**Laser weeding robot for ridge crops**

**Who and why**
- Vegetable growers pay for hand weeding at the seedling stage and want to stop spraying.
- We will build a driverless, battery-powered field robot that straddles two ridges and kills weeds with laser light.

**Field it must fit**
- Ridges 750 to 900 mm apart and about 100 mm high; wheel track 1,500 to 1,800 mm.
- Tyres no wider than 130 mm; frame at least 500 mm above the furrow.
- Soft soil, slopes to 15%, rain and dust.

**Performance**
- 80 m/h at work, treating 2,100 weeds an hour on each ridge in a strip 200 mm wide.
- At least 1.5 km/h between fields.
- Tools lift at least 150 mm for turning.
- 48 V supply, 300 W mean draw, 24 h per charge.
- Batteries are changed in the field without tools; nothing lifted in daily use over 30 kg.

**Size and mass**
- Rides on a trailer: 2.2 m wide, 2.0 m long, 1.5 m high, 350 kg.

**Safety**
- Stop buttons to IEC 60947-5-5 within reach from both sides, and a radio stop.
- Laser light contained to IEC 60825-1; no firing with the tools raised.
- Electronics, optics and wheel drives to IP65.

**Business**
- 12 machines a year, works cost below €45,000 each.
- Built by a farm-machinery fabricator with its own machine shop. No mould or press tool may cost more than €3,000.

**Design reasoning**

**What the field asks of the wheels**

I take 300 kg as the design mass. On a 15% slope that pulls back with 440 N, and soft soil at a rolling resistance of 0.15 adds another 440 N. On two driven wheels of 450 mm, each needs 880 × 0.225 / 2 = 99 N m. Work at 80 m/h is just under 1 rpm.

Four driven and steered wheels would turn most neatly, but they need two more drives and four steering motors, which the cost aim won't carry. I drive two wheels at the front, steer by their speed difference, and let two trailing castors follow on stock barrow wheels of 380 mm. The tyres are 112 and 110 mm wide.

The frame is two cross beams of 80 × 100 × 4 steel tube joined by side members, with their undersides 625 mm above the furrow. Each leg carries a 70 × 90 × 3 tube that slides in a beam and is clamped by six M10 bolts. It pulls out 150 mm, which gives the full range of track. At the widest setting a drive wheel at 2 g puts 2.3 kN on a lever of 322 mm to the front beam's end: 740 N m, or 33 MPa in the slotted tube. Wheel torque twists the leg about this slide, and a rectangular section resists that by its shape as well as by the clamp.

**A drive inside the wheel**

A chain from a motor on the frame would have to follow the sliding leg and run in soil. I put the drive in the wheel instead. A 48 V frameless motor gives 1.4 N m at 2,400 rpm through a 100:1 planetary reducer rated at 110 N m. That covers the 99 N m, and 24 rpm gives 2.0 km/h.

The wheel stands between the two cheeks of a portal fork. The drive bolts to one cheek, and the shaft's far end runs in a flanged bearing on the other. A double-row bearing at the reducer's output makes drive and shaft one stiff axle. Both cheeks are open downwards, so wheel and drive drop out together.

Spring-applied brakes of 0.65 N m give 65 N m at each wheel; holding on 15% takes 49 at 300 kg and 54 at 327 kg. Stopping together they give 130 / 0.225 = 578 N, or 0.20 g. I estimate the centre of mass 180 mm behind the drive axle and 640 mm up, so the castors lift at 180 / 640 = 0.28 g. Brakes of 0.8 N m would stop it at 0.24 g, too near that estimate.

**Lifting two lasers without tilting them**

Both modules hang from one aluminium tool bar, on slots that let each move 150 mm sideways to suit the ridges. One bar held at two places needs four links, where two separate lifts held that way need eight, but the modules can't follow ridges of different height.

A single hinged arm would tilt the optics by 15° over the lift. Vertical rails would keep them level, but their sliding faces would sit in the dust. I use two parallelograms with 700 mm links of 50 × 50 × 2.5 tube, on stainless pins in plain polymer bushes. Between the limit switches, at 3.3° and 18.7°, the bar rises 700 × (0.321 − 0.058) = 184 mm. The uprights hold it close under the links, which clear it by 3 mm at the top. So the links work at 5.5°, and 700 × (0.321 − 0.096) = 157 mm are left for turning; with the bar 55 mm lower it would be 103 mm.

The actuator's pivots, one above the side member and one below the lower link, are 138 mm apart at the lower stop and 244 mm at the upper. A straight spindle actuator with 106 mm of stroke would have 32 mm left for its ends and nut, so it loses to a scissor jack with its screw lying across. I count 65 kg for bar, modules and links, or 320 N a side. The jack stands halfway along the link and sees 630 N, and the flat rhombus at the bottom turns that into 1,050 N in the screw. A 2.7 N m gearmotor on a Tr16×4 screw, a third efficient, gives 1,400 N. A screw that inefficient locks itself, so no brake is needed.

**Hitting a weed from a moving machine**

2,100 weeds an hour with the laser on a tenth of the time leaves 0.17 s each, or 10 J from a 60 W diode laser. In that time the robot moves 4 mm, so the beam must track. Carrying the 0.9 kg laser on a gantry would put rails and moving cables over the crop. Two galvanometer mirrors do the job inside a closed box. They swing the beam 20° each way, and with a 420 mm lens that reaches 147 mm either side. The lens is a single element, which does for a 5 mm beam and costs less than a compound one.

The box could be a casting, but 24 a year and the tooling limit rule out a die. It is built from milled 6061 plates and two sheet covers, with sealed joints. Dowels place laser, scanner block and front wall, so they return to the same place after service. The laser takes 200 W and leaves 140 W of heat, which goes through the front wall into a finned sink and fan outside.

Coated glass cloth hangs round each module to hold the light. The sheet roof that carries it is 330 mm wide, like the fork, which leaves 45 mm between them at the narrowest track. Lifted, it stands 512 + 157 = 669 mm up and 34 mm further back, and the front beam's underside is at 625 mm, so it starts 55 mm ahead of that beam.

The side curtains hang 43 mm below the ridge's top and the end curtains 50 mm. Loose soil stands at about 35°, so at the side curtains, 60 mm outside the strip, the flank can lie 60 × 0.70 = 42 mm down, and shorter cloth would leave a gap. Longer cloth would drag in the furrow when the bar is at its lower stop, 38 mm below work. The end curtains are slit 172 mm high, and this fringe parts round the crop.

**Energy that people can carry**

24 h at 300 W is 7.2 kWh. One pack would weigh 48 kg, so there are two of 24 kg. They lie between the beams in trays that hinge at the front. Pulling a plunger lets the tray sink 28° on an oil damper, and the pack comes out to the rear under the beam. A cam strap and a keyed plug need no tools.

**Making twelve a year**

- The frame, legs and links are sawn tube and laser-cut plate, MAG welded in jigs and powder coated, with bearing and thread faces masked.
- Covers, trays and cabinet are laser-cut and folded 5052 sheet. Fork covers stop 1 mm short of the fork's plates, so they come off after coating.
- Shafts and housings are turned. The motor housing's stator, shield and bearing seats are bored in one chucking, so they line up.
- The hood is the one formed plastic piece: ASA sheet drawn over a raised tool and trimmed on the router. Its sides slope so that it releases.

Motors, reducers, brakes, bearings, wheels, lasers, galvanometers, cameras and most control units are bought.

**Cables, assembly and service**

Supply, stop and CAN cables leave the cabinet's front, are clipped on the side members and enter each fork through three glands, which lie above the lifted skirts. Module cables are clipped on the front beam and hang in a loop long enough for lift and side setting. The pack cables have slack for the open tray.

The frame is welded and coated first. Then come cabinet, legs, trays, jacks, links and tool bar, the finished modules, and last mast, deck and hood. The mast leans forward 26°, which brings its top, where the row camera is fixed, 280 mm ahead of its foot.

Stop buttons sit on the outer face of each drive fork. They and the radio stop drop the contactors for drives and lasers. The laser contactor also needs the key at "weed", a machine within 10° of level and both links below 6.7°, which is 15 mm of bar height above the working position at 5.5°.

**Check against the brief**

- Track 1,500 to 1,800 mm, ridges 750 to 900 mm: met, with 150 mm of travel on each leg and module.
- Tyres 112 of 130 mm; frame 623 mm clear under the tray screws, with 500 asked: met.
- Strip 200 mm: met, with 294 mm of reach. Weed rate: timing met; whether 10 J kills is to be tested.
- 80 m/h at work and 2.0 km/h in transfer, against 1.5: met. 15% on soft soil: not shown. It takes 99 of 110 N m for 300 kg and 108 for 327 kg, on an assumed soil resistance; this and the grip are to be tested, and more resistance needs a stronger reducer.
- Lift of 150 mm for turning: not sure yet, with 157 mm drawn above the working position and 27 mm below it. The 7 mm to spare are only 1.5 mm at the top switches, so where these trip has to be measured, and their holes moved if the lift falls short.
- 48 V: met. 300 W and 24 h: to be tested. I estimate 290 W, which empties 7.2 kWh in 24.8 h and leaves no reserve for ageing packs. In heavy weed the draw is about 380 W and a charge lasts about 19 h. The laser's person sensors come on top, and more than 10 W for them breaks both limits. Packs aged to 80% last 24.8 × 0.8 = 20 h at best: may they be changed that early? If not, each pack must hold 4.5 kWh.
- Packs 24 of 30 kg, changed without tools: met.
- Trailer: 1.91 m over the stop buttons at the narrowest track with the castors trailing, 1.70 m long, 1.34 m high, within 2.2 × 2.0 × 1.5 m: met.
- 350 kg: to be tested. I design for 300 kg, but my piece-by-piece estimate is nearer 327 kg.
- Stops on both sides, 665 mm up, and by radio, no firing when raised more than 15 mm: met. IEC 60947-5-5 isn't shown for the buttons; their supplier must certify it.
- Laser containment: missed. At working height the side curtains reach the soil by 1 mm, on a flank of 35°. But the laser may still fire with the bar 15 mm higher, where the side curtains hang 43 − 15 = 28 mm below the ridge's top and can leave 42 − 28 = 14 mm open over the flank. They must be 15 mm longer, and the lift's lower stops and bottom switches 15 mm of bar height higher, so that the cloth doesn't drag; 12 mm are then left below work. Steeper flanks need still longer cloth, so real ones have to be measured first. Nor does anything sense a hand pushed through the cloth. Safety-rated sensors must open the laser contactor before anyone comes within arm's reach of the cloth; their kind, place and draw have to be worked out. The light that still escapes has to be measured, and the seedlings checked for harm from the fringe.
- IP65 for cabinet, modules and hub drives: to be tested. Forks and hood only drain. The deck's units are bought to IP67, but battery packs, satellite antennas, servo drives and jack motors have no stated rating and the stop buttons' terminals are open: they need proof of IP65 or sealed housings.
- €45,000: not costed; the parts list has to be priced before release. Castors, stock wheels, the shared lift, the simple lens and processes without costly dies serve it. Only the hood needs a forming tool; whether it stays under €3,000 is not costed.

Two weak spots remain. The braking margin before the castors lift is small, and the frame has no rocker axle, so a wheel can unload on uneven furrows. The 0.20 g leaves out the drag of reducer and soil: the stop has to be worked out with it, from weighed wheel loads, and weight moved back if the castors lift. How uneven a furrow the frame can follow has to be worked out too; if that is too little, one axle needs a rocker.

The model below doesn't have the laser's sensors, the longer side curtains and the higher lower stops yet, and I won't release it before they are in.

design.py (build123d, millimetres) builds the pieces and their assembly, and ends with product, the parts list, where each made piece names the folder of its shop programs. Its other words: bodies: what moves as one, the first standing still; joins: how the copies of a body hold; joints: a tree, each at 0 in the pose drawn; stops: copies that meet at the end of a range; loops: pins that close a linkage; couples: gears, screws, belts and cables; rolls: how it runs on the floor; cables: drawn only; order: each copy with the way it comes from, and how far; show: about six seconds of the product at work; along: threaded on before the wire is fixed; yearly: how many are made in a year; spec: the ratings, loads, sizes and flows of such a product; drives: what moves each axis; tools: tool points with their payload. Part 1 of 7:

FILE: design.py
"""Two-module laser weeding robot. x runs across it, y forward from the back of the rear beam, z up from the furrow."""
import math
from collections import defaultdict
from functools import cache

from build123d import *

X, Y, Z = Vector(1, 0, 0), Vector(0, 1, 0), Vector(0, 0, 1)
UP = (Align.CENTER, Align.CENTER, Align.MIN)
BOTH = (-1, 1)
SIDES = {"left": -1, "right": 1}
PITCH = {3: 0.5, 4: 0.7, 5: 0.8, 6: 1, 8: 1.25, 10: 1.5, 20: 2.5}
CLEAR = {3: 3.4, 4: 4.5, 5: 5.5, 6: 6.6, 8: 9, 10: 11}
TIGHT = 0.005  # on the radius of a ball bearing's pressed seat; roller bearings take twice as much
BLIND_NUTS = {3: (4.2, 6.3, 8.5), 4: (5.4, 7.9, 10)}  # closed clinch nuts of the cabinet: hole, flange and length
WASHER_SET = 1  # a 1.2 sealing washer, squeezed
FACE_GROOVE = (2.7, 1.5)  # width and depth for an O-ring of 2
EDGE_BREAK, FINGER_HOLE = 0.3, 25  # on cut edges that a hand meets, and on holes wider than this
RIVET_HOLE = 6  # for the M4 rivet nuts in the tubes' walls
SLEEVES = {6: 12, 8: 14}  # spacer tubes round the bolts that cross a hollow section

# ---- Frame. Tubes are (width, depth, wall).
TRACK, TRACK_TRAVEL = 1500, 150  # each leg pulls out for tracks up to 1800
BEAM, BEAM_Z = (80, 100, 4), 675
BEAM_TOP = BEAM_Z + BEAM[1] / 2
REAR_Y, REAR_LENGTH = 40, 1408
FRONT_Y, FRONT_LENGTH = 655, 1156
MEMBER, MEMBER_X = (80, 100, 3), 405
MEMBER_LENGTH, MEMBER_Y = FRONT_Y - REAR_Y - BEAM[0], (REAR_Y + FRONT_Y) / 2
BOLT_ROW = 23  # the two rows of bolts, above and below a beam's middle
REAR_CLAMP_X, FRONT_CLAMP_X, CLAMP_STEPS = 635, 545, (0, 45, 125)
SLIDE, SLIDE_SLOT, SLIDE_TAIL = (70, 90, 3), 13, 305  # the slots clear the bolts by 1.5, so a loose leg rides on its glide strips
GLIDE = (330, 50, 0.5)  # on top of and under each slide
SLIDE_OFFSET = (BEAM[0] - 2 * BEAM[2] - SLIDE[0]) / 2  # the clamp draws it against one wall
NUT_BAR = (165, 76, 10)
NUT_GUIDE_T, NUT_GUIDE_PLAY = 6, 0.4
POST_Y, POST_LEAN, POST_LENGTH = 205, 21, 380
TOP_BEAM, TOP_LENGTH, TOP_ALONG = (40, 100, 3), 890, 350
BRACE, BRACE_FOOT, BRACE_LEAN, BRACE_HOLES, BRACE_Y = (60, 20, 3), (252, 757), 21, 203, 22
BRACE_LUG = (32, 4)
MAST, MAST_Y, MAST_LEAN, MAST_LENGTH = (90, 60, 3), 660, 26, 640
MAST_PAD, MAST_FOOT, MAST_BOLTS = (170, 60, 10), (170, 100, 8), (68, 17)
MAST_CABLE = (290, 520)  # heights of the cable holes in its back and front
MAST_DRAIN = 30  # ahead of the foot's middle, where it opens past the pad's front edge
MAST_SCREW = 580  # closes a spare fixing point in its back
VISOR_AT, VISOR_DROP, VISOR_REACH = (940, 1318), 76, 175
VISOR_SCREWS = (565, 610)  # along the mast
ROW_CAMERA, ROW_CAMERA_AT, ROW_CAMERA_DIP = (92, 40, 30), (85, -32), 30
SHELF, SHELF_Y = (284, 168, 6), 93
BUFFER_SPOTS = [(s * 128, y) for s in BOTH for y in (24, 150)]
DECK_ARM, DECK_ARM_X, DECK_ARM_END, DECK_BOLT_Y = (40, 40, 2), 150, 640, (220, 600)

# ---- Castor legs
LEG, LEG_Z = (80, 80, 4), 464
GUSSET, GUSSET_R, GUSSET_Y = (40, 4), 36, 28
LEG_ROWS, LEG_COLUMN, NIPPLE_Z = [BEAM_Z + BOLT_ROW * k for k in (-7, -5, -3, -1, 1)], 23, 497
SWIVEL_Y = REAR_Y - SLIDE_OFFSET
CARTRIDGE, CARTRIDGE_LENGTH, CARTRIDGE_BORE, CARTRIDGE_SEATS = 70, 175, 45, (25.25, 24)
CROWN_Z, CROWN_T, CROWN_FRONT, CROWN_BACK = 450, 10, 45, -130
CASTOR_GAP, CASTOR_CHEEK_T, CASTOR_LIP = 168, 6, (55, 5)
TRAIL, CASTOR_D, CASTOR_W, CASTOR_HUB, CASTOR_BEAD = 190, 380, 110, 90, 202
CASTOR_AXLE = 19.96  # runs through the 6204 bearings of a barrow wheel

# ---- Drive legs
FORK_W, FORK_BACK, FORK_FRONT, FORK_TOE = 330, 570, 815, 732
FORK_TOP, FORK_SHOULDER, FORK_KNEE, FORK_FOOT, FORK_ARCH = 770, (110, 738), 435, 150, (86, 603)
FORK_SKIN, FORK_SEAM, FORK_GAP, CHEEK_T, COVER_T = 2.5, 8, 216, 5, 2
AXLE_Y, DRIVE_D, DRIVE_W, DRIVE_BEAD, LUGS, LUG_HEIGHT = 665, 450, 112, 254, 14, 17
COVER_POSTS, COVER_POST_LENGTH = [(592, 700), (793, 590), (592, 420), (775, 420), (590, 174)], 50
COVER_SPLIT = 560  # below it the inner cover comes off by itself, for the flange bearing
COVER_SCREWS = {"outer": COVER_POSTS, "inner": COVER_POSTS[:2], "bearing": COVER_POSTS[2:]}
FORK_CABLES = [(718, 692), (772, 718), (748, 700)]  # supply, stop circuit and CAN, above the raised skirts
STOP_AT, STOP_GUARD, STOP_GUARD_T = (772, 665), (70, 80, 20), 2
REST_AT, REST = (95, 740), (20, 40, 2)  # an angle under each cover's roof, screwed to the fork's back
SERVO, SERVO_AT = (130, 100, 40), (AXLE_Y, 490)
# Hub drive, along the axle from the outer cheek's inner face
HUB_RATIO = 100
SHIELD_Z, SHIELD_SEAT, STATOR_SEAT, FRONT_BEARING_Z, REDUCER_Z, NOSE_Z = 5, 14, 42, 50, 64, 124
CARRIER_END, NOSE_END, HUB_Z, DISC_Z, HUB_END, SHAFT_END = 126, 157, 162, 152, 201, 258
OUTPUT_BEARING_Z, OUTPUT_BEARING_W = 127.4, 20.6  # the two rows of a 3205 make drive and wheel shaft one stiff axle from cheek to cheek
HUB_SEAT, HUB_COLLAR, HUB_THREAD, HUB_PITCH = 32, 39, 30, 1.5  # for a KM6 nut
HUB_RELIEF, HUB_THREAD_END = (27.7, HUB_END - 4, HUB_END - 1), HUB_END + 10  # the relief's diameter and ends
HOUSING_PCD, SHIELD_PCD, REDUCER_PCD, REDUCER_D, REDUCER_PILOT = 117, 94.6, 102, 116, 80
REDUCER_SEAL_D = 87  # middle of the 85 x 2 O-rings on both its faces, inside the screws
WHEEL_PCD, WHEEL_PILOT = 115, 85  # 4 x 115 wheel fitting
LEAD_R, LEAD_ANGLE, TAIL_BEARING_Z, ENCODER_PLATE_T = 36.5, -30, 12, 4
CAP_R, CAP_WALL, CAP_FLANGE, CAP_FLOOR, CAP_END = 50, 4, 3, -47.5, -53
RELEASE_R, RELEASE_LEVER = 39, (25.5, 2)  # the release screw below the axle; the lever's height over the friction face, and its thickness
FORK_BOLTS, CAP_SCREWS = [[Vector(HOUSING_PCD / 2, 0).rotate(Axis.Z, a) for a in angles] for angles in (range(0, 181, 36), (240, 300))]
CAP_CABLES = [(X.rotate(Axis.Z, 45), -41), (Y, -12), (Y, -33)]  # motor, brake, encoder: the way out, and z
ROTOR_KEYS = [(2, 2, 8, 0, 2.8), (5, 5, 16, 75, 4)]  # DIN 6885 A: width, height, length, middle, radius of the keyway's floor
WHEEL_KEYS = [(8, 7, 22, 113, 8.5), (10, 8, 32, 179.5, 11)]  # each stands twice

# ---- Lift
LINK, LINK_LENGTH, LINK_RISE, LINK_END = (50, 50, 2.5), 700, 5.5, 25  # drawn at working height
JACK_RANGE = (-12, 94)  # of the nut between its stop collars; it gives 203 at the tool bar
PIVOT_AHEAD, PIVOT_ALONG = 95, (165, 295)
PIVOT_D, PIVOT_PLATE_T, BOSS_D, BOSS_LENGTH = 16, 6, 25, 76.6
KEEPER, SWITCH_GAP, SWITCH_LENGTH = (36, 5), 2.5, 50
# Three switches see each lower link's side, and open when its edge passes their axis: reach along the link, edge, and the link's rise there
SWITCHES = {"bottom": (115, 1, 3.3), "top": (148, -1, 18.7), "laser": (180, -1, 6.7)}  # the stops lie at 2.4 and 19.4 degrees
BAR, BAR_LENGTH, BAR_Y, BAR_Z = (50, 100, 3), 1720, 950, 900
BAR_PLATE, BAR_BOLTS = (80, 90, 8), (22, 25)  # the plate ends below the raised links
RAIL, RAIL_SLOT = (460, 196, 8), 8.5
JACK_ALONG, JACK_ARM, JACK_LEAD, JACK_SCREW_D, JACK_SCREW_LENGTH = 355, 140, 4, 16, 280
JACK_BLOCK, JACK_FOOT, JACK_PIN_HEIGHT = 50, (30, 32), 20
JACK_ARM_GAPS, JACK_ARM_T, JACK_EYE = (51, 62.5), 3, 25
JACK_NUT, JACK_COLLAR = (35, 32), (24, 10)
LEAD_NUT, LEAD_FLANGE, LEAD_SCREWS = (22, 40), (44, 30, 6), 33  # diameter and length; the flange's diameter, flats and thickness; its screw circle
TRUNNION, TRUNNION_SEAT, TRUNNION_HEAD, TRUNNION_HOLE = (13.8, 9.5), 2, (20, 2.5), 14  # pivots of jacks and trays, let into their blocks and clamped by an M8 screw
JACK_HEAD, JACK_PLATE_T, JACK_PLATE_SCREWS = (-58, 12), 4, 19
GNSS_X, GNSS_SCREW = 640, 34  # far enough out for the link pins to be drawn

# ---- Laser modules, measured from the middle of the optical plate's underside
MODULE_X, MODULE_Y, MODULE_Z, MODULE_TRAVEL = 375, 970, 512, 150
MODULE, BASE_T, WALL_T, LID_T = (176, 240, 330), 15, 10, 20
WALL_THREAD = 6.2  # blind, so that no screw opens the sealed box
MODULE_COVER_T = 3
GASKET_T, GASKET_SET = 1.5, 1.25  # free and squeezed
WALL_Y = (MODULE[1] - WALL_T) / 2
HANGER = (55, 78)
WALL_SCREW_X, WALL_DOWEL_X = 50, 32
# Each pair of dowels is pressed into one piece, and meets a hole and a slot in the other
DOWEL_PLAY, SLOT_PLAY, SLOT_TRAVEL = 0.02, 0.04, 1
SLOT_DEPTH = {3: 6, 5: 7}  # by the dowel's diameter
SIDE_PITCH = 64  # the cover bows 0.1 between two screws
SIDE_SCREW_Y, SIDE_SCREW_Z = [(k - 1.5) * SIDE_PITCH for k in range(4)], [MODULE[2] / 2 + (k - 2) * SIDE_PITCH for k in range(5)]
SIDE_SCREWS = [(s * WALL_Y, z) for s in BOTH for z in SIDE_SCREW_Z] + [(y, z) for y in SIDE_SCREW_Y for z in (9, MODULE[2] - LID_T / 2)]
SCAN_Y, BEAM_HEIGHT, MIRROR_GAP, MIRROR_REACH, GALVO_D, GALVO_LENGTH = -25, 45, 20, 14, 22, 45
MIRROR_MORE = 5  # at each end of the second mirror, along which the beam wanders 7.3 each way
GALVO_COLLAR, GALVO_PIN = (30, 17, 3), 14.5  # its diameter, distance from the front and thickness; radius of the dowel in its notch
SCAN_BLOCK = ((-20, 38), (-55, -39, 18), (47, 61))  # x; y of back, step and front; z of step and top
SCAN_SCREWS = [(-13, -47), (30, -47)]
SCAN_DOWELS = [(-2, -47), (19, -47)]
LENS_D, LENS_SEAT = 74, 6
STEREO_AT, STEREO_BASE, STEREO_EARS = (-55, 35), 60, 52
WINDOWS = [(0, SCAN_Y, 80)] + [(STEREO_AT[0], STEREO_AT[1] + s * STEREO_BASE / 2, 36) for s in BOTH]  # x, y, diameter; the first passes the beam 20 degrees out both ways
WINDOW_T, WINDOW_ROOM, WINDOW_SEAT = 3, 0.6, 3.1
RETAINER = ((-82, 50), (-82, 92))
RETAINER_SCREWS = [(-74, -22), (-45, -68), (8, -75), (42, -56), (40, 8), (-28, 84), (-75, 85), (-30, 35)]
ROOF_SCREWS = [(sx * 68, sy * 102) for sx in BOTH for sy in BOTH]
LIGHT_GLAND, LID_GLAND = (70, -10), (-60, 95)
PORTS, PORT_Z = {"Data": -40, "Breather": 0, "Power": 40}, 110  # in the back wall
PLUG_HEIGHT, PLUG_REACH = 30, 32  # angled M12 plugs
LASER, LASER_SCREWS, LASER_FOOT = (56, 56, 105), (35, 18), 7
COMPUTER, COMPUTER_Z = (110, 100, 45), 255
SCAN_DRIVER, SCAN_DRIVER_Z = (110, 60, 35), 160
LASER_DRIVER, LASER_DRIVER_Z = (56, 150, 35), 130
MODULE_CONVERTER, MODULE_CONVERTER_Y = (110, 60, 25), 10  # under the lid
BOARD, BOARD_HOLES, BOARD_POST, SCAN_BOARD_Z = (100, 70, 1.6), (45, 30), 10, 245
SINK, SINK_BASE, SINK_FINS, SINK_Z, SINK_SCREWS = (170, 280, 46), 6, 15, 155, (77, 95)
SHROUD_GAP, SHROUD_HEIGHT, SHROUD_LENGTH, SHROUD_T, GUARD_T = 132, 48, 220, 1.5, 1.5
ROOF, ROOF_Y, ROOF_T = (330, 600, 28), 80, 3  # fully raised, its rear edge passes 10 ahead of the front beam's clamp bolts
COLLAR, COLLAR_GRIP, COLLAR_LIP = (216, 268, 4), 0.2, 8  # at the sides it stays below the covers' screws
CURTAIN_T, CURTAIN_TOP, STRIP, STRIP_Z = 2, -7, (20, 5), -18
SIDE_CURTAIN, SIDE_STRIP_SCREWS = (580, 448), (-254, -85, 85, 254)  # hangs 43 below the ridge's top; its folds just clear the furrow at the lift's lower stop
END_CURTAIN, END_STRIP_SCREWS, FRINGE = (308, 292, 455), (-105, 0, 105), (14, 18, 172)
WING, WING_FOLD = 110, 17  # the end curtains turn in behind the side curtains
LIGHT, LIGHT_AT, LIGHT_SCREW = (200, 26, 20), (125, 150), 80

# ---- Supply and control
TRAY_W, TRAY_X, TRAY_T, TRAY_SIDE, TRAY_DROP = 310, 173, 3, 55, 28
TRAY_LUG, TRAY_PIN_BACK, TRAY_PIN_Z = (35, 30, 32), 20, 700
TRAY_PIN_Y = FRONT_Y - BEAM[0] / 2 - TRAY_PIN_BACK
TRAY_FLOOR, TRAY_REAR = -73, BEAM[0] + 3 - TRAY_PIN_Y  # from the tray's pivot
TRAY_BAR, TRAY_BAR_SCREWS, LATCH_HEIGHT = (250, 16, 40), (-110, -40, 40, 110), 22
TRAY_STOP, TRAY_STOP_X = (20, 78, 10), 320
PACK, PACK_Y, STRAP_Y = (290, 380, 138), -213, -195
PACK_CABLE_BOWS = {-1: (-190, 300, 840), 1: (170, 330, 815)}  # each pack's cable passes here, with slack for the open tray
PACK_GUIDE, PACK_GUIDES = (40, 16, 6), [(-90, -42), (-360, -42)]  # cones that centre the pack within 1
GUIDE_RECESS = 1.5  # of their screw heads, so that the pack meets only plastic
PACK_STOP, PACK_STOP_X, PACK_STOP_SCREWS, FOOT_HOLE = (92, 20, 10), 120, (15, 75), 26
DAMPER, DAMPER_BALL, DAMPER_NUT = (18, 142, 8, 285), 11, 5  # tube, its length, rod, length drawn out; heights of the ball and of its weld nut
DAMPER_ENDS, DAMPER_PAD, DAMPER_PAD_SCREW = ((-425, 8), (-240, -42)), (50, 16), 17  # on frame and tray, from the tray's pivot
CABINET, CABINET_Y, CABINET_Z, CABINET_T = (300, 234, 186), 58, 751, 2
LID_SCREW_Y, LID_SCREW_DROP, LID_SKIRTS, LID_GAP = 70, 12, (26, 14), 4
LID_SEAL, LID_SEAL_SET = 6, 4  # foam, free and squeezed
DOOR, DOORWAY, DOOR_Z = (296, 172), (258, 140), 90  # the back is a panel on a gasket, for fuses and terminals
DOOR_SCREWS = [(s * x, DOOR_Z + z) for s in BOTH for x, z in ((46, -78), (138, -78), (138, 0), (138, 78), (46, 78))]
DOOR_GASKET_T, DOOR_GASKET_SET = 3, 2  # free and squeezed; soft closed-cell EPDM foam, which the thin door presses between its screws too
DOOR_Y = -CABINET[1] / 2 - DOOR_GASKET_SET - CABINET_T
MAIN_SWITCH_AT, KEY_SWITCH_AT, SERVICE_AT = (0, 136), (104, 36), (-10, 36)
RESET_AT = (22, 142)  # in the right end; the left one takes the breather
TILT_SWITCH, TILT_AT = (60, 36, 24), (-75, -50)  # on the cabinet's floor
REAR_GLANDS = [(-50, 140), (46, 140), (78, 140), (110, 140)]
DIN_Y, DIN_LENGTH, DIN_SCREW_X, DIN_DEPTH = 22, 290, 100, 90  # TS 35 rail
DIN_UNITS = {"Fuse block": (-118.5, 52, 85), "Contactor": (-69, 45, 85), "Laser contactor": (-27.5, 36, 85), "Terminal block": (1.5, 20, 85), "Safety relay": (35, 45, 100),
             "Lift driver": (81, 45, 85), "Converter": (124.5, 40, 100)}  # x, width, height
GLAND_ROWS, UPPER_GLAND_X, UPPER_GLAND_ROWS = (36, 72), 82, (120, 152)
CONTROL_BOARD_AT, CAN_PORT = (0, 132), (-42, 7)  # the board's plugs for the two servo drives lie above and below its middle
DECK_Z, DECK_T = 1060, 3
HOOD, HOOD_Y, HOOD_CORNER, HOOD_SLOPE, HOOD_CROWN, HOOD_RIM, HOOD_T = (620, 640, 112), 420, 270, 44, 300, 20, 2.5
HOOD_SCREWS = [(s * (HOOD[0] / 2 + 11), 0) for s in BOTH] + [(0, s * (HOOD[1] / 2 + 11)) for s in BOTH] + [(sx * 239, sy * 249) for sx in BOTH for sy in BOTH]
ROUTER, ROUTER_AT = (170, 90, 36), (100, -5)
ANTENNA_AT, ANTENNA_PITCH, ANTENNA_FOOT, ANTENNA_TIP, ANTENNA_SCREW, ANTENNA_HOLE = (100, -90), 43, 55, 1300, 100, 26
NAVIGATOR, NAVIGATOR_AT = (160, 120, 55), (-115, 60)
RECEIVER, RECEIVER_AT = (100, 70, 30), (62, 80)
DECK_HOLES = [(REAR_GLANDS[0][0], -230), (REAR_GLANDS[2][0], -230), (-50, 220), (66, 210), (100, 210), (-108, 165), (-78, 165)]
RADIO, RADIO_X = (100, 36, 56), 8
LAMP, LAMP_X = (66, 36, 34), 130
CLIP_HEIGHT, CLIP_SCREW, CLIP_FOOT, MEMBER_CLIP_Y = 7, 13, 3, (285, 325, 365)
CLIP_PAD, CLIP_PAD_X, CLIP_PAD_SCREWS = (64, 20, 10), 322, (-24, 8)  # on the front beam, for the modules' cables
EAR = (12, 3)  # length and thickness of the mounting ears of the bought cases

# ---- Catalogue sizes of bought units
MOTOR_OD = 85  # stator's outer diameter
MOTOR_STACK = 13  # length of the lamination stack
MOTOR_LEN = 24  # stator's length over both end windings
MOTOR_GAP_D = 63  # stator's inner diameter
MOTOR_GAP = 0.6  # air gap between rotor and stator
MOTOR_BORE = 51  # rotor's bore
MOTOR_RIM = 2.2  # bare rim on the stack's end faces, outside the windings
MOTOR_SLOTS = 18  # stator slots
MOTOR_POLES = 20  # rotor poles
MOTOR_BOARD = 2.5  # height that the sensor board adds at +z
MOTOR_WIRE = 2  # phase lead's outer diameter
BRAKE_OD = 56  # coil body's diameter
BRAKE_L = 29  # length from the mounting face
BRAKE_PCD = 48  # circle of the three mounting screws
BRAKE_HOLE = 3.2  # hole for a mounting screw
BRAKE_SLEEVE = 5.5  # diameter of the spacer sleeves round the screws
BRAKE_DISC = 5  # friction disc's thickness
BRAKE_PLATE = 3  # armature plate's thickness
BRAKE_GAP = 0.15  # air gap when braked
BRAKE_BORE = 8  # hub's bore, H7
BRAKE_KEY = 2  # keyway's width
BRAKE_KH = 1  # keyway's depth in the hub
BRAKE_HUB = 14  # hub's outer diameter
BRAKE_HL = 10  # hub's length
BRAKE_WIRE = 1.3  # lead's outer diameter
ENCODER_D = 20.37  # ring diameter over its magnetic rim
ENCODER_BORE = 8  # bore, H7
ENCODER_WIDE = 10  # width of the magnetic rim
ENCODER_HUB = 15  # hub diameter
ENCODER_TALL = 18  # ring height with its hub
ENCODER_SET = 3  # set screws, two at 90 degrees
ENCODER_GAP = 0.5  # air gap as drawn
ENCODER_RL = 35  # reader length, along the rim
ENCODER_RH = 25  # reader depth, away from the ring
ENCODER_RT = 10  # reader thickness, along the shaft
ENCODER_RS = 28  # between the reader's two M3 screws
ENCODER_RX = 17  # from the reader's sensing face to its screws
ENCODER_CABLE = 4.5  # cable diameter
UCFL_A = 130  # length of the flange
UCFL_W = 68  # width of the flange
UCFL_E = 99  # bolt spacing
UCFL_HOLE = 16  # bolt hole
UCFL_G = 14  # flange thickness
UCFL_HUB = 27  # height of the housing
UCFL_I = 16  # height of the bearing's middle
UCFL_BORE = 25  # shaft diameter
UCFL_SEAT = 52  # ball seat of the insert
UCFL_B = 34.1  # inner ring's length
UCFL_SHORT = 14.3  # inner ring from the middle to its short end
UCFL_BO = 17  # insert's outer ring width
UCFL_RIM = 33.7  # inner ring's outside
UCFL_GRUB = 6  # two grub screws, 120 degrees apart
UCFL_KEY = 3  # hexagon key for them
UCFL_END = 5  # grub screws from the long end
TAPER_BORE = 30  # bore
TAPER_OD = 62  # outside diameter
TAPER_T = 17.25  # width in all, back to back
TAPER_B = 16  # width of the inner ring
TAPER_CW = 14  # width of the outer ring
TAPER_RI = 1  # inner ring: corner radius at the back, smallest
TAPER_RO = 1  # outer ring: corner radius at the back, smallest
TAPER_ROLLER = 7.5  # roller diameter, middle
TAPER_N = 16  # rollers
TAPER_ANGLE = 13.856  # outer raceway from the axis
TAPER_LEAN = 11.927  # roller axis from the shaft's axis
TAPER_APEX = -100.123  # height where the cones meet
TAPER_S = 111.295  # from there to the roller's middle
SWIVEL_LIP_D = 40  # shaft diameter
SWIVEL_LIP_OD = 62  # outer diameter, of the housing's bore
SWIVEL_LIP_W = 7  # width
HUB_LIP_D = 30  # shaft diameter
HUB_LIP_OD = 47  # outer diameter, of the housing's bore
HUB_LIP_W = 7  # width
ROTOR_LIP_D = 15  # shaft diameter
ROTOR_LIP_OD = 26  # outer diameter, of the housing's bore
ROTOR_LIP_W = 7  # width
CIRCLIP_T = 1.2  # ring thickness, DIN 471 for a shaft of 25
CIRCLIP_LUG = 4.4  # height of the lugs, across the ring
CIRCLIP_B = 3  # ring's width opposite the gap
CIRCLIP_HOLE = 2  # plier holes
CIRCLIP_WIDE = 4  # width of a lug, along the ring
CIRCLIP_GROOVE = 23.9  # groove diameter
CIRCLIP_SLOT = 1.3  # groove width
CIRCLIP_GAP = 4.2  # gap between the lugs, fitted
BUSH_BORE = 16  # shaft diameter
BUSH_OD = 18  # housing bore
BUSH_L = 17  # length in all, flange included
BUSH_FLANGE = 24  # flange diameter
BUSH_T = 1  # flange thickness
BUSH_CH = 0.8  # length of the lead-in outside
GEARMOTOR_D = 42  # gearbox diameter
GEARMOTOR_MOTOR = 41.8  # motor diameter
GEARMOTOR_GEAR = 50  # gearbox length
GEARMOTOR_CAN = 67  # motor length behind it
GEARMOTOR_ENC = 14  # encoder's length behind the motor, without its plug
GEARMOTOR_SHAFT = 8  # shaft diameter
GEARMOTOR_FLAT = 7  # shaft thickness at the flat
GEARMOTOR_CUT = 16  # length of the flat
GEARMOTOR_E = 22  # shaft length from the front face
GEARMOTOR_BOSS = 25  # centring boss diameter
GEARMOTOR_BH = 2.5  # centring boss height
GEARMOTOR_PCD = 32  # bolt circle
GEARMOTOR_N = 4  # tapped holes
GEARMOTOR_MS = 4  # thread of the holes
GEARMOTOR_DEEP = 8  # depth of the holes
ROLL_D = 4  # nominal diameter: that of the drilled hole
ROLL_WALL = 0.8  # wall thickness
ROLL_CHAMFER = 0.75  # length of the tapered ends
ROLL_SLOT = 0.48  # slot width, fitted
GREASE_D = 6  # thread, major diameter
GREASE_DEEP = 5.5  # length of the thread
GREASE_AF = 7  # hexagon, across flats
GREASE_BODY = 3  # height of the hexagon
GREASE_ANGLE = 0  # the head's lean from the thread's axis
GREASE_Z = 3  # height at which the head's axis leaves the thread's
GREASE_OUT = 0  # along the head's axis to its foot
GREASE_HEAD = 6.5  # diameter of the head's bead, which the coupler grips
BUFFER_D = 20  # diameter
BUFFER_H = 20  # height over the plates, without studs
BUFFER_THREAD = 6  # thread, major diameter
BUFFER_PLATE = 2  # thickness of the plates
BUFFER_STUD = 18  # stud below the lower plate
BUFFER_NUT = 6  # depth of the tapped hole in the upper plate
WAVE_OD = 27.6  # outer diameter
WAVE_ID = 23  # inner diameter
WAVE_T = 0.3  # sheet thickness
WAVE_HIGH = 1.4  # working height, as drawn
PLUNGER_D = 16  # body's thread
PLUNGER_PITCH = 1.5  # thread pitch, fine
PLUNGER_PIN = 10  # pin diameter, hardened, -0.02 to -0.05
PLUNGER_TRAVEL = 8  # the pin stands out by, and draws back by
PLUNGER_THREAD = 26  # thread length under the hexagon
PLUNGER_AF = 19  # hexagon across flats
PLUNGER_HEX = 8  # hexagon height
PLUNGER_KNOB = 31  # knob diameter
PLUNGER_KNOBH = 29  # knob height
RIVET_D = 4  # thread
RIVET_BODY = 5.9  # body diameter
RIVET_HEAD = 9  # head diameter
RIVET_HT = 1  # head thickness
RIVET_L = 11  # whole length before setting
RIVET_TL = 4.5  # threaded length, at the far end
RIVET_NECK = 4.7  # bore of the thin-walled neck
STOP_D = 22  # threaded body in the hole
STOP_COLLAR = 29.5  # collar diameter
STOP_COLLAR_H = 11  # collar height
STOP_HEAD = 40  # mushroom head diameter
STOP_HEAD_H = 19  # head height
STOP_RISE = 39  # head's top above the panel
STOP_TRAVEL = 5  # travel to the latch
STOP_PANEL = 2  # panel thickness that it is drawn for
STOP_MAX_PANEL = 5  # thickest panel
STOP_NUT = 29  # fixing ring diameter
STOP_NUT_H = 6  # fixing ring height
STOP_DEEP = 47  # depth behind the panel's front
STOP_BLOCK_W = 10  # width of one contact block
STOP_BLOCK_L = 38  # length of the contact blocks
STOP_BLOCKS = 2  # contact blocks side by side
STOP_SCREW = 5.5  # head of a terminal screw, turned from behind
FAN_S = 120  # side of the square frame
FAN_T = 38  # depth of the frame
FAN_P = 105  # pitch of the four screw holes
FAN_HOLE = 4.3  # screw hole
FAN_FL = 5  # thickness of each of the two flanges
FAN_BORE = 115.6  # air duct's inner diameter
FAN_HUB = 54  # rotor hub's diameter
FAN_BLADES = 5  # blades
FAN_ARMS = 4  # struts that hold the motor
FAN_ARM = 4.5  # depth of the struts
FAN_WIRE = 1.6  # lead's outer diameter
KEY_SWITCH_BEZEL = 30  # bezel diameter
KEY_SWITCH_RIM = 9  # bezel height above the panel
KEY_SWITCH_FACE = 19  # diameter of the turning part in the bezel
KEY_SWITCH_TALL = 42  # highest point above the panel
KEY_SWITCH_DRAWN = 45  # pointer as drawn, left of upright
KEY_SWITCH_PANEL = 2  # panel thickness that the nut is drawn for
KEY_SWITCH_BLOCKS = 2  # contact blocks, side by side
KEY_SWITCH_DEPTH = 45  # depth behind the panel's front, without wires
RESET_BEZEL = 29.5  # bezel diameter
RESET_BEZEL_H = 11  # bezel height
RESET_BUTTON = 22.5  # button diameter
RESET_TRAVEL = 4  # button travel
RESET_DEPTH = 52  # depth behind the panel's front


# ================================================================ Features, used inside BuildPart
def on(at, way, x=None):
    """The place at a point whose z points along way."""
    return Plane(origin=Vector(at), z_dir=way, x_dir=x).location


def corners(x, y):
    return [(sx * x, sy * y) for sx in BOTH for sy in BOTH]


def ring(pcd, count, z, start=0):
    return [Vector(pcd / 2, 0, z).rotate(Axis.Z, start + 360 * k / count) for k in range(count)]


def block(xs, ys, zs, mode=Mode.ADD):
    with Locations((sum(xs) / 2, sum(ys) / 2, sum(zs) / 2)):
        Box(abs(xs[1] - xs[0]), abs(ys[1] - ys[0]), abs(zs[1] - zs[0]), mode=mode)


def boss(d, length, way, *spots, mode=Mode.ADD):
    with Locations(*[on(at, way) for at in spots]):
        Cylinder(d / 2, length, align=UP, mode=mode)


def bore(d, depth, way, *spots):
    boss(d, depth, way, *spots, mode=Mode.SUBTRACT)


def drilled(d, depth, way, *spots):
    """Blind holes that end in the drill's point."""
    bore(d, depth, way, *spots)
    with Locations(*[on(Vector(at) + way * depth, way) for at in spots]):
        Cone(d / 2, 0, 0.3 * d, align=UP, mode=Mode.SUBTRACT)


def tapped(d, depth, way, *spots):
    """Blind coarse threads, drilled two pitches deeper."""
    drilled(round(d - PITCH[d] + 0.01, 1), depth + 2 * PITCH[d], way, *spots)
    bore(d, depth, way, *spots)


def countersunk(d, depth, way, *spots):
    """Holes for ISO 10642 screws."""
    bore(CLEAR[d], depth, way, *spots)
    with Locations(*[on(at, way) for at in spots]):
        Cone(1.12 * d, d / 2, 0.62 * d, align=UP, mode=Mode.SUBTRACT)


def plate(length, width, t, r=3, at=(0, 0, 0), mode=Mode.ADD):
    with BuildSketch(Plane(origin=at)) as outline:
        RectangleRounded(length, width, r) if r else Rectangle(length, width)
    extrude(outline.sketch, amount=t, mode=mode)


def prism(plane, points, amount, r=0, mode=Mode.ADD, both=False):
    """A polygon, its corners rounded by r, extruded along the plane's normal."""
    with BuildSketch(plane) as outline:
        Polygon(*points, align=None)
        if r:
            fillet(outline.vertices(), r)
    extrude(outline.sketch, amount=amount, dir=plane.z_dir, both=both, mode=mode)


def slots(plane, travel, width, depth, *middles):
    with BuildSketch(plane) as outline:
        with Locations(*middles):
            SlotCenterToCenter(travel, width)
    extrude(outline.sketch, amount=depth, mode=Mode.SUBTRACT)


def tube(plane, section, length, both=False):
    """Rectangular hollow section, with corners of twice its wall."""
    w, h, wall = section
    with BuildSketch(plane) as outline:
        RectangleRounded(w, h, 2 * wall)
        RectangleRounded(w - 2 * wall, h - 2 * wall, wall, mode=Mode.SUBTRACT)
    extrude(outline.sketch, amount=length / 2 if both else length, both=both)


def turned(*points, mode=Mode.ADD):
    """A profile of (radius, z) or (radius, z, chamfer), revolved about z."""
    path = []
    for k, (r, z, *edge) in enumerate(points):
        here = Vector(r, z)
        path += [here + (Vector(points[n % len(points)][:2]) - here).normalized() * edge[0] for n in (k - 1, k + 1)] if edge else [here]
    with BuildSketch(Plane.XZ) as profile:
        Polygon(*path, align=None)
    revolve(profile.sketch, axis=Axis.Z, mode=mode)


def folded(plane, points, t, width, r=None):
    """Bent sheet, seen along its bends: one face follows the points, the metal lies to their left."""
    line = [Vector(p) for p in points]
    normals = [Z.cross(b - a).normalized() for a, b in zip(line, line[1:])]
    pairs = list(zip([normals[0], *normals], [*normals, normals[-1]]))
    other = [p + (a + b) * (t / (1 + a.dot(b))) for p, (a, b) in zip(line, pairs)]
    with BuildSketch(plane) as section:
        Polygon(*line, *other[::-1], align=None)
        for p, q, (a, b) in list(zip(line, other, pairs))[1:-1]:
            outside, inside = (p, q) if a.cross(b).Z > 0 else (q, p)
            fillet(section.vertices().sort_by_distance(inside)[0], r or t)
            fillet(section.vertices().sort_by_distance(outside)[0], (r or t) + t)
    extrude(section.sketch, amount=width / 2, both=True)


def tray(length, width, t, end, side):
    """A floor on z = 0 with four flanges folded up, and notched corners."""
    x, y, notch = length / 2, width / 2, 2 * t + 0.5
    folded(Plane.XZ, [(-x, end), (-x, 0), (x, 0), (x, end)], t, width - 2 * notch)
    folded(Plane.YZ, [(-y, side), (-y, 0), (y, 0), (y, side)], t, length - 2 * notch)


def break_edges(sheet, size):
    """Chamfers the outline and the cut-outs of a sheet piece on both its skins; a size of 0 leaves it as it is cut."""
    if not size:
        return
    faces = sheet.faces().sort_by(SortBy.AREA)
    skin, rim = list(faces[-2:]), []
    for face in skin:
        for edge in face.edges().filter_by(lambda edge: not edge.is_closed or edge.length > math.pi * FINGER_HOLE):
            other = next(f for f in faces if f != face and edge in f.edges())
            if other.normal_at(edge @ 0.5).dot(face.normal_at(edge @ 0.5)) < 0.99:
                rim.append(edge)
            elif other not in skin:
                skin.append(other)
    chamfer(rim, size)


def break_ends(section, axis):
    """Rounds the sawn ends of a tube, inside and outside."""
    faces = section.faces().sort_by(axis)
    fillet(faces[0].edges() + faces[-1].edges(), EDGE_BREAK)


def crease(cloth, a, b, angle, r=40):
    """Lets what lies left of the line from a to b swing out of the XY plane in a soft fold."""
    along = (Vector(b) - Vector(a)).normalized()
    cut = Plane(origin=Vector(a), z_dir=Z.cross(along))
    stays, swings = cloth.split(cut, Keep.BOTTOM), cloth.split(cut, Keep.TOP)
    edge = stays.faces().filter_by(cut).sort_by(Axis(cut.origin, cut.z_dir))[-1]
    hinge = Axis(Vector(a) + Z * (r + CURTAIN_T), along) if angle > 0 else Axis(Vector(a) - Z * r, -along)
    add(stays.fuse(Solid.revolve(edge, abs(angle), hinge), swings.rotate(hinge, abs(angle))), mode=Mode.REPLACE)


def hexagon(across, z0, z1, mode=Mode.ADD):
    with BuildSketch(Plane.XY.offset(z0)) as outline:
        RegularPolygon(across / 2, 6, major_radius=False)
    extrude(outline.sketch, amount=z1 - z0, mode=mode)


def keyways(keys, side=Y):
    """Round-ended keyways in one side of a shaft along z."""
    for w, h, length, middle, floor in keys:
        slots(Plane(origin=side * floor + Z * middle, x_dir=Z, z_dir=side), length - w, w, h, (0, 0))


def face_groove(d, at, way):
    """For an O-ring whose middle has the diameter d."""
    width, depth = FACE_GROOVE
    with BuildSketch(Plane(origin=at, z_dir=way)) as outline:
        Circle((d + width) / 2)
        Circle((d - width) / 2, mode=Mode.SUBTRACT)
    extrude(outline.sketch, amount=depth, mode=Mode.SUBTRACT)


def trunnion_seats(width):
    """An M8 thread along the x axis, with a seat at each end."""
    bore(8, width, X, (-width / 2, 0, 0))
    for s in BOTH:
        bore(TRUNNION[0], TRUNNION_SEAT, X * -s, (s * width / 2, 0, 0))


def ears(size):
    """The two screw holes of a bought case."""
    return [Vector(s * (size[0] + EAR[0]) / 2, 0, 0) for s in BOTH]


# ================================================================ Places worked out from the sizes
POST_PLACE = Pos(0, POST_Y, BEAM_TOP) * Rot(POST_LEAN, 0, 0)
TOP_PLACE = POST_PLACE * Pos(0, -(MEMBER[1] + TOP_BEAM[0]) / 2, TOP_ALONG)
MAST_PLACE = Pos(0, MAST_Y, BEAM_TOP + MAST_PAD[2] + MAST_FOOT[2]) * Rot(-MAST_LEAN, 0, 0)
ROW_CAMERA_PLACE = Pos(0, *ROW_CAMERA_AT) * Rot(-ROW_CAMERA_DIP, 0, 0)  # in the visor
LINK_WAY = Y.rotate(Axis.X, LINK_RISE)
NEAR_PIVOTS = [(POST_PLACE * Pos(0, PIVOT_AHEAD, u)).position for u in PIVOT_ALONG]
FAR_PIVOTS = [p + LINK_WAY * LINK_LENGTH for p in NEAR_PIVOTS]
JACK_TOP = NEAR_PIVOTS[0] + Vector(0, JACK_ALONG, -LINK[1] / 2 - JACK_PIN_HEIGHT).rotate(Axis.X, LINK_RISE)
JACK_BASE = Vector(0, JACK_TOP.Y, BEAM_TOP + JACK_PIN_HEIGHT)
JACK_SPREAD = math.sqrt(JACK_ARM**2 - ((JACK_TOP - JACK_BASE).length / 2) ** 2)
JACK_REAR, JACK_FRONT = [(JACK_TOP + JACK_BASE) / 2 + Y * s * JACK_SPREAD for s in BOTH]
LEAD_NUT_END = JACK_NUT[1] / 2 + LEAD_FLANGE[2]
JACK_COLLAR_Z = [2 * JACK_SPREAD - JACK_RANGE[0] + LEAD_NUT_END + JACK_COLLAR[1] / 2, 2 * JACK_SPREAD - JACK_RANGE[1] + LEAD_NUT_END - LEAD_NUT[1] - JACK_COLLAR[1] / 2]
BRACE_HEAD = Vector(BRACE_FOOT) + Vector(0, BRACE_HOLES).rotate(Axis.Z, -BRACE_LEAN)
TOP_HEEL = (TOP_PLACE * Pos(0, 0, -TOP_BEAM[1] / 2)).position  # middle of the top beam's underside
HANGING_LUG_Z = TOP_HEEL.Z + (BRACE_Y + BRACE[2] + BRACE_LUG[1] / 2 - TOP_HEEL.Y) * math.tan(math.radians(POST_LEAN))
ANTENNA_CLIPS = {s: on((s * 300, BAR[0] / 2, 20), Y, X) for s in BOTH}
DECK_ARM_Z = DECK_Z - DECK_T - DECK_ARM[1] / 2
DECK_ARM_Y = POST_Y - MEMBER[1] / 2 / math.cos(math.radians(POST_LEAN)) - (DECK_ARM_Z - BEAM_TOP) * math.tan(math.radians(POST_LEAN))


# ================================================================ Frame
@cache
def make_rear_beam():
    with BuildPart() as beam:
        tube(Plane.YZ, BEAM, REAR_LENGTH, both=True)
        for step in CLAMP_STEPS:
            bore(CLEAR[10], BEAM[2], Y, *[(x, -BEAM[0] / 2, z) for x, z in corners(REAR_CLAMP_X - step, BOLT_ROW)])
        bore(CLEAR[6], BEAM[0], Y, *[(x, -BEAM[0] / 2, z) for x, z in corners(TRAY_STOP_X, BOLT_ROW)])
        bore(SLEEVES[6] + 0.5, BEAM[2], Y, *[(x, -BEAM[0] / 2, z) for x, z in corners(TRAY_STOP_X, BOLT_ROW)])
        bore(CLEAR[10], BEAM[2], -Y, *[(s * TRAY_X, BEAM[0] / 2, TRAY_PIN_Z + TRAY_FLOOR + TRAY_T + LATCH_HEIGHT + 0.5 - BEAM_Z) for s in BOTH])  # the trays' latch pins rest here
        bore(CLEAR[8], BEAM[2], -Z, *[(x, y - REAR_Y, BEAM[1] / 2) for x, y in BUFFER_SPOTS if y < BEAM[0]])  # room for the buffers' studs
        break_ends(beam.part, Axis.X)
    return beam.part


@cache
def make_front_beam():
    with BuildPart() as beam:
        tube(Plane.YZ, BEAM, FRONT_LENGTH, both=True)
        for step in CLAMP_STEPS:
            bore(CLEAR[10], BEAM[2], -Y, *[(x, BEAM[0] / 2, z) for x, z in corners(FRONT_CLAMP_X - step, BOLT_ROW)])
    return beam.part


def sleeve(d, length):
    """Goes in through one wall of a tube and bears on the other, so that the bolt cannot crush it."""
    with BuildPart() as spacer:
        boss(SLEEVES[d], length, Z, (0, 0))
        bore(d + 1, length, Z, (0, 0))
    return spacer.part


@cache
def make_beam_sleeve():
    return sleeve(6, BEAM[0] - BEAM[2])


@cache
def make_deck_sleeve():
    return sleeve(6, DECK_ARM[1] - DECK_ARM[2])


@cache
def make_bar_sleeve():
    return sleeve(8, BAR[0] - BAR[2])


@cache
def make_side_member():
    with BuildPart() as member:
        tube(Plane.XY, MEMBER, MEMBER_LENGTH, both=True)
        bore(CLEAR[6], MEMBER[2], Y, (0, -MEMBER[1] / 2, 0))  # vent
        bore(CLEAR[6], MEMBER[2], -Y, (0, MEMBER[1] / 2, MEMBER_Y - POST_Y))  # the post vents and drains through here
        bore(CLEAR[6], MEMBER[0], X, (-MEMBER[0] / 2, TRAY_PIN_Z + DAMPER_ENDS[0][1] - BEAM_Z, MEMBER_Y - TRAY_PIN_Y - DAMPER_ENDS[0][0]))  # room for the damper's stud, on either hand
        bore(RIVET_HOLE, MEMBER[2], -Y, *[(0, MEMBER[1] / 2, MEMBER_Y - y - CLIP_SCREW) for y in MEMBER_CLIP_Y])
        break_ends(member.part, Axis.Z)
    return member.part


@cache
def make_post():
    level = Z.rotate(Axis.X, -POST_LEAN)
    with BuildPart() as post:
        tube(Plane.XY.offset(-50), MEMBER, POST_LENGTH + 100)
        split(bisect_by=Plane(origin=(0, 0, 0), z_dir=level), keep=Keep.TOP)
        split(bisect_by=Plane(origin=(0, 0, POST_LENGTH), z_dir=level), keep=Keep.BOTTOM)
        break_ends(post.part, Axis.Z)
    return post.part


@cache
def make_post_cap():
    with BuildPart() as cap:
        plate(MEMBER[0] - 3, 104, 3, r=5)
    return cap.part


@cache
def make_top_beam():
    with BuildPart() as beam:
        tube(Plane.YZ, TOP_BEAM, TOP_LENGTH, both=True)
        bore(RIVET_HOLE, TOP_BEAM[2], -Z, *[p + Vector(x, 0, TOP_BEAM[1] / 2) for size, x in ((RADIO, RADIO_X), (LAMP, LAMP_X)) for p in ears(size)])
        break_ends(beam.part, Axis.X)
    return beam.part


@cache
def make_pivot_plate():
    """Laps on the side of a post and carries both link pins; x points ahead of the post and y along it."""
    with BuildPart() as lug:
        plate(110, PIVOT_ALONG[1] - PIVOT_ALONG[0] + 52, PIVOT_PLATE_T, r=25, at=(PIVOT_AHEAD - 30, sum(PIVOT_ALONG) / 2, 0))
        bore(PIVOT_D, PIVOT_PLATE_T, Z, *[(PIVOT_AHEAD, u, 0) for u in PIVOT_ALONG])
    return lug.part


@cache
def make_standing_lug():
    with BuildPart() as lug:
        block((-BRACE_LUG[0] / 2, BRACE_LUG[0] / 2), (BEAM_TOP - BRACE_FOOT[1], 0), (0, BRACE_LUG[1]))
        boss(BRACE_LUG[0], BRACE_LUG[1], Z, (0, 0, 0))
        bore(CLEAR[10], BRACE_LUG[1], Z, (0, 0, 0))
    return lug.part


@cache
def make_hanging_lug():
    """Its end is bevelled to the top beam's underside."""
    w, t = BRACE_LUG
    reach = HANGING_LUG_Z - BRACE_HEAD.Y
    with BuildPart() as lug:
        block((-w / 2, w / 2), (-reach - t, w / 2), (-t / 2, t / 2))
        split(bisect_by=Plane(origin=(0, -reach, 0), z_dir=Y.rotate(Axis.X, -POST_LEAN)), keep=Keep.TOP)
        bore(CLEAR[10], t, Z, (0, 0, -t / 2))
    return lug.part


@cache
def make_brace():
    w, h, t = BRACE
    with BuildPart() as brace:
        folded(Plane.XY, [(-w / 2, h), (-w / 2, 0), (w / 2, 0), (w / 2, h)], t, BRACE_HOLES - 10)
        prism(Plane.XZ.offset(-t), [(-20, -BRACE_HOLES / 2 - 14), (20, -BRACE_HOLES / 2 - 14), (20, BRACE_HOLES / 2 + 14), (-20, BRACE_HOLES / 2 + 14)], t, r=16)
        bore(CLEAR[10], t, Y, *[(0, 0, s * BRACE_HOLES / 2) for s in BOTH])
    return brace.part


@cache
def make_shelf():
    with BuildPart() as shelf:
        plate(*SHELF, r=12)
        plate(160, 60, SHELF[2], r=15, at=(0, 32, 0), mode=Mode.SUBTRACT)
        bore(6, SHELF[2], Z, *[(x, y - SHELF_Y, 0) for x, y in BUFFER_SPOTS])
    return shelf.part


@cache
def make_deck_arm():
    with BuildPart() as arm:
        tube(Plane.ZX.offset(-20), DECK_ARM, DECK_ARM_END - DECK_ARM_Y + 20)
        split(bisect_by=Plane(origin=(0, 0, 0), z_dir=Y.rotate(Axis.X, POST_LEAN)), keep=Keep.TOP)
        for d, depth in ((CLEAR[6], DECK_ARM[1]), (SLEEVES[6] + 0.5, DECK_ARM[2])):
            bore(d, depth, Z, *[(0, y - DECK_ARM_Y, -DECK_ARM[1] / 2) for y in DECK_BOLT_Y])
    return arm.part


@cache
def make_mast_pad():
    with BuildPart() as pad:
        plate(*MAST_PAD, r=6)
        bore(8, MAST_PAD[2], Z, *corners(*MAST_BOLTS))
    return pad.part


@cache
def make_clip_pad():
    with BuildPart() as pad:
        plate(*CLIP_PAD)
        bore(4, CLIP_PAD[2], Z, *[(x, 0) for x in CLIP_PAD_SCREWS])
    return pad.part


@cache
def make_mast_foot():
    with BuildPart() as foot:
        plate(*MAST_FOOT, r=12)
        bore(CLEAR[8], MAST_FOOT[2], Z, (0, MAST_DRAIN), *corners(*MAST_BOLTS))
    return foot.part


@cache
def make_mast():
    with BuildPart() as mast:
        tube(Plane.XY.offset(-30), MAST, MAST_LENGTH + 30)
        split(bisect_by=Plane(origin=(0, 0, 0), z_dir=Z.rotate(Axis.X, MAST_LEAN)), keep=Keep.TOP)
        for s, height in zip(BOTH, MAST_CABLE):
            bore(20, MAST[2], Y * -s, (0, s * MAST[1] / 2, height))
            bore(RIVET_HOLE, MAST[2], X * -s, *[(s * MAST[0] / 2, 0, u) for u in VISOR_SCREWS])
        bore(RIVET_HOLE, MAST[2], Y, (0, -MAST[1] / 2, MAST_SCREW))
    return mast.part


@cache
def make_visor():
    """Shades the row camera; its origin is where its top meets the mast's axis."""
    half = ROW_CAMERA[0] / 2 + 2
    with BuildPart() as visor:
        folded(Plane.XZ, [(half, -VISOR_DROP), (half, 0), (-half, 0), (-half, -VISOR_DROP)], 2, 2 * VISOR_REACH)
        prism(Plane.YZ, [(-65, -VISOR_DROP), (70, -VISOR_DROP), (VISOR_REACH, -16), (VISOR_REACH, 1), (38, 1), (38, -10), (-27, -10)], half, mode=Mode.INTERSECT, both=True)
        bore(CLEAR[4], 2 * half, X, *[(MAST_PLACE * Pos(-half, 0, u)).position - Vector(0, *VISOR_AT) for u in VISOR_SCREWS])
        bore(CLEAR[4], 2 * half, X, *[(ROW_CAMERA_PLACE * Pos(-half, s * 10, 0)).position for s in BOTH])
    return visor.part


# ================================================================ Track slides
def track_slide(head):
    """Its origin is the outermost clamp bolt at the narrowest track; the slots' ends are the stops."""
    run = CLAMP_STEPS[-1] + TRACK_TRAVEL
    with BuildPart() as slide:
        tube(Plane.YZ.offset(-SLIDE_TAIL), SLIDE, SLIDE_TAIL + head)
        slots(Plane.XZ.offset(SLIDE[0] / 2), run - (SLIDE_SLOT - 10), SLIDE_SLOT, -SLIDE[2], *[(-run / 2, s * BOLT_ROW) for s in BOTH])
    return slide.part


@cache
def make_rear_slide():
    return track_slide((TRACK - LEG[0]) / 2 - REAR_CLAMP_X)


@cache
def make_front_slide():
    return track_slide((TRACK - FORK_GAP) / 2 - CHEEK_T - FRONT_CLAMP_X)


NUT_BAR_ENDS = {s: Vector((s * NUT_BAR[0] - CLAMP_STEPS[-1]) / 2, 0, NUT_BAR[2] / 2) for s in BOTH}


@cache
def make_nut_bar():
    with BuildPart() as bar:
        plate(*NUT_BAR, r=5, at=(-CLAMP_STEPS[-1] / 2, 0, 0))
        bore(10, NUT_BAR[2], Z, *[(-step, s * BOLT_ROW) for step in CLAMP_STEPS for s in BOTH])
        for s, end in NUT_BAR_ENDS.items():
            tapped(4, 8.5, X * -s, *[end + Y * k * BOLT_ROW for k in BOTH])
    return bar.part


@cache
def make_nut_bar_guide():
    """Fills the slide's bore, and keeps the nut bar upright behind the slots while its bolts are out; y points away from the slots."""
    deep, high = [size - 2 * SLIDE[2] for size in SLIDE[:2]]
    middle = (0, (deep - NUT_BAR[2]) / 2, 0)
    with BuildPart() as guide:
        plate(high - 2 * NUT_GUIDE_PLAY, deep - 2 * NUT_GUIDE_PLAY, NUT_GUIDE_T, r=6, at=middle)
        bore(36, NUT_GUIDE_T, Z, middle)
        bore(CLEAR[4], NUT_GUIDE_T, Z, *[(s * BOLT_ROW, 0) for s in BOTH])
    return guide.part


# ================================================================ Castor legs
@cache
def make_castor_leg():
    with BuildPart() as leg:
        tube(Plane.XY, LEG, BEAM_TOP - LEG_Z)
        bore(CLEAR[8], LEG[2], Y, *[(s * LEG_COLUMN, -LEG[1] / 2, z - LEG_Z) for s in BOTH for z in LEG_ROWS])
        bore(16, LEG[2], Y, (0, -LEG[1] / 2, NIPPLE_Z - LEG_Z))
    return leg.part


@cache
def make_leg_gusset():
    """Rounds the corner between leg and beam; x points inward from the leg and y up."""
    size, t = GUSSET
    with BuildPart() as gusset:
        block((0, size), (-size, 0), (-t / 2, t / 2))
        bore(2 * GUSSET_R, t, Z, (size, -size, -t / 2))
    return gusset.part


@cache
def make_leg_cap():
    """Closes the leg, and its flange keeps the grease cap in; its origin is the middle of its top."""
    back = -LEG[1] / 2 + LEG[2]
    with BuildPart() as cap:
        folded(Plane.YZ, [(0, 0), (back, 0), (back, LEG_Z + CARTRIDGE_LENGTH + 2.3 - BEAM_TOP)], 4, 63)
        plate(71, 60, 4, r=5, at=(0, 5.5, -4))
        bore(CLEAR[8], 4, Y, *[(s * LEG_COLUMN, back, z - BEAM_TOP) for s in BOTH for z in LEG_ROWS[3:]])
    return cap.part

@cache
def make_swivel_cartridge():
    with BuildPart() as cartridge:
        plate(CARTRIDGE, CARTRIDGE, CARTRIDGE_LENGTH, r=4)
        bore(CARTRIDGE_BORE, CARTRIDGE_LENGTH, Z, (0, 0, 0))
        bore(TAPER_OD - 4 * TIGHT, CARTRIDGE_SEATS[0], Z, (0, 0, 0))  # N7 for 30206 cups
        bore(TAPER_OD - 4 * TIGHT, CARTRIDGE_SEATS[1], -Z, (0, 0, CARTRIDGE_LENGTH))
        mouths = cartridge.edges().filter_by(GeomType.CIRCLE).filter_by(lambda e: e.radius > 30).sort_by(Axis.Z)
        chamfer([mouths[0], mouths[-1]], 0.5)
        tapped(8, 14, Y, *[(s * LEG_COLUMN, -CARTRIDGE / 2, z - LEG_Z) for s in BOTH for z in LEG_ROWS[:3]])
        bore(6, 15, Y, (0, -CARTRIDGE / 2, NIPPLE_Z - LEG_Z))
    return cartridge.part


SPINDLE_SEAT = LEG_Z + CARTRIDGE_SEATS[0] - TAPER_T - CROWN_Z
SPINDLE_DOWEL = 18
SPINDLE_NECK = LEG_Z + CARTRIDGE_LENGTH - CARTRIDGE_SEATS[1] + TAPER_B - CROWN_Z
SPINDLE_THREADS = [(-38, -9), (SPINDLE_NECK + 32, SPINDLE_NECK + 4)]


@cache
def make_swivel_spindle():
    """Its collar stands on the crown at z = 0; M20 at both ends."""
    low, high = SPINDLE_THREADS[0][0], SPINDLE_THREADS[1][0]
    with BuildPart() as spindle:
        turned((0, low), (10, low, 1.5), (10, 0), (24, 0, 0.5), (24, 12, 0.5), (20, 12), (20, SPINDLE_SEAT, 0.8), (15 + 2 * TIGHT, SPINDLE_SEAT), (15 + 2 * TIGHT, SPINDLE_SEAT + 18),
               (14.99, SPINDLE_SEAT + 19), (14.99, SPINDLE_NECK, 1), (10, SPINDLE_NECK), (10, high, 1.5), (0, high))
        drilled(5, 8, Z, (0, SPINDLE_DOWEL, 0))
    return spindle.part


@cache
def make_castor_crown():
    with BuildPart() as crown:
        block((-CASTOR_GAP / 2, CASTOR_GAP / 2), (CROWN_BACK, CROWN_FRONT), (0, CROWN_T))
        bore(20.5, CROWN_T, Z, (0, 0))
        bore(5.2, CROWN_T, Z, (0, SPINDLE_DOWEL))
    return crown.part


@cache
def make_castor_lip():
    with BuildPart() as lip:
        plate(CASTOR_GAP, *CASTOR_LIP, r=1)
    return lip.part


@cache
def make_castor_cheek():
    """x points forward from the axle and y up."""
    top, back = CROWN_Z - CASTOR_D / 2, TRAIL + CROWN_BACK - CASTOR_LIP[1]
    with BuildPart() as cheek:
        prism(Plane.XY, [(-42, -22), (18, -34), (TRAIL + CROWN_FRONT, top - 22), (TRAIL + CROWN_FRONT, top), (back, top), (back, top - CASTOR_LIP[0])], CASTOR_CHEEK_T)
        fillet(cheek.edges().filter_by(Axis.Z).sort_by(Axis.Y)[:2], 18)
        bore(CLEAR[10], CASTOR_CHEEK_T, Z, (0, 0))
    return cheek.part


@cache
def make_castor_axle():
    with BuildPart() as axle:
        turned((0, 0), (CASTOR_AXLE / 2, 0, 0.8), (CASTOR_AXLE / 2, CASTOR_GAP, 0.8), (0, CASTOR_GAP))
        tapped(10, 22, Z, (0, 0, 0))
        tapped(10, 22, -Z, (0, 0, CASTOR_GAP))
    return axle.part


@cache
def make_axle_spacer():
    length = (CASTOR_GAP - CASTOR_HUB) / 2 - 0.2
    with BuildPart() as spacer:
        turned((10.25, 0), (13.5, 0, 0.5), (13.5, length, 0.5), (10.25, length))
    return spacer.part


# ================================================================ Drive forks; x from the wheel's middle, y and z as in the robot
def portal(foot):
    """The fork's outline from behind, with the seam between its covers."""
    half = [(FORK_SEAM / 2, FORK_ARCH[1] + 25), (FORK_SEAM / 2, FORK_TOP), (FORK_SHOULDER[0], FORK_TOP), (FORK_W / 2, FORK_SHOULDER[1]), (FORK_W / 2, foot),
            (FORK_GAP / 2, foot), (FORK_GAP / 2, DRIVE_D / 2 + 5), (FORK_ARCH[0], FORK_ARCH[1])]
    return half + [(-x, z) for x, z in half[::-1]]


def leg_side(inset, top, heel=0):
    """The fork's outline from the side, inside its back and front plates; the toe may rise square by heel."""
    slope = (FORK_FRONT - FORK_TOE) / (FORK_KNEE - FORK_FOOT)
    toe, knee = FORK_TOE - inset * math.hypot(1, slope), FORK_KNEE + inset * math.tan(math.atan(slope) / 2)
    return [(FORK_BACK + inset, FORK_FOOT), (toe, FORK_FOOT), *([(toe, FORK_FOOT + heel)] if heel else []), (FORK_FRONT - inset - 2 * slope, knee - 2), (FORK_FRONT - inset, knee + 2),
            (FORK_FRONT - inset, top), (FORK_BACK + inset, top)]


@cache
def make_fork_back(edge=EDGE_BREAK):
    with BuildPart() as back:
        prism(Plane.XZ.offset(-FORK_SKIN), portal(FORK_FOOT), FORK_SKIN, r=3)
        bore(CLEAR[5], FORK_SKIN, Y, *[(s * REST_AT[0], 0, REST_AT[1]) for s in BOTH])
        break_edges(back.part, edge)
    return back.part


@cache
def make_fork_front(edge=EDGE_BREAK):
    with BuildPart() as front:
        folded(Plane.YZ, [(FORK_TOE - FORK_FRONT, FORK_FOOT), (0, FORK_KNEE), (0, FORK_TOP + 5)], FORK_SKIN, FORK_W + 10)
        prism(Plane.XZ, portal(FORK_FOOT - 10), FORK_FRONT - FORK_BACK, r=3, mode=Mode.INTERSECT, both=True)
        break_edges(front.part, edge)
    return front.part


def fork_cheek():
    """What both cheeks have; drawn flat, with the robot's y and z as x and y."""
    prism(Plane.XY, leg_side(FORK_SKIN, FORK_TOP - 8), CHEEK_T)
    bore(5, CHEEK_T, Z, *COVER_POSTS)
    bore(20, CHEEK_T, Z, *FORK_CABLES)
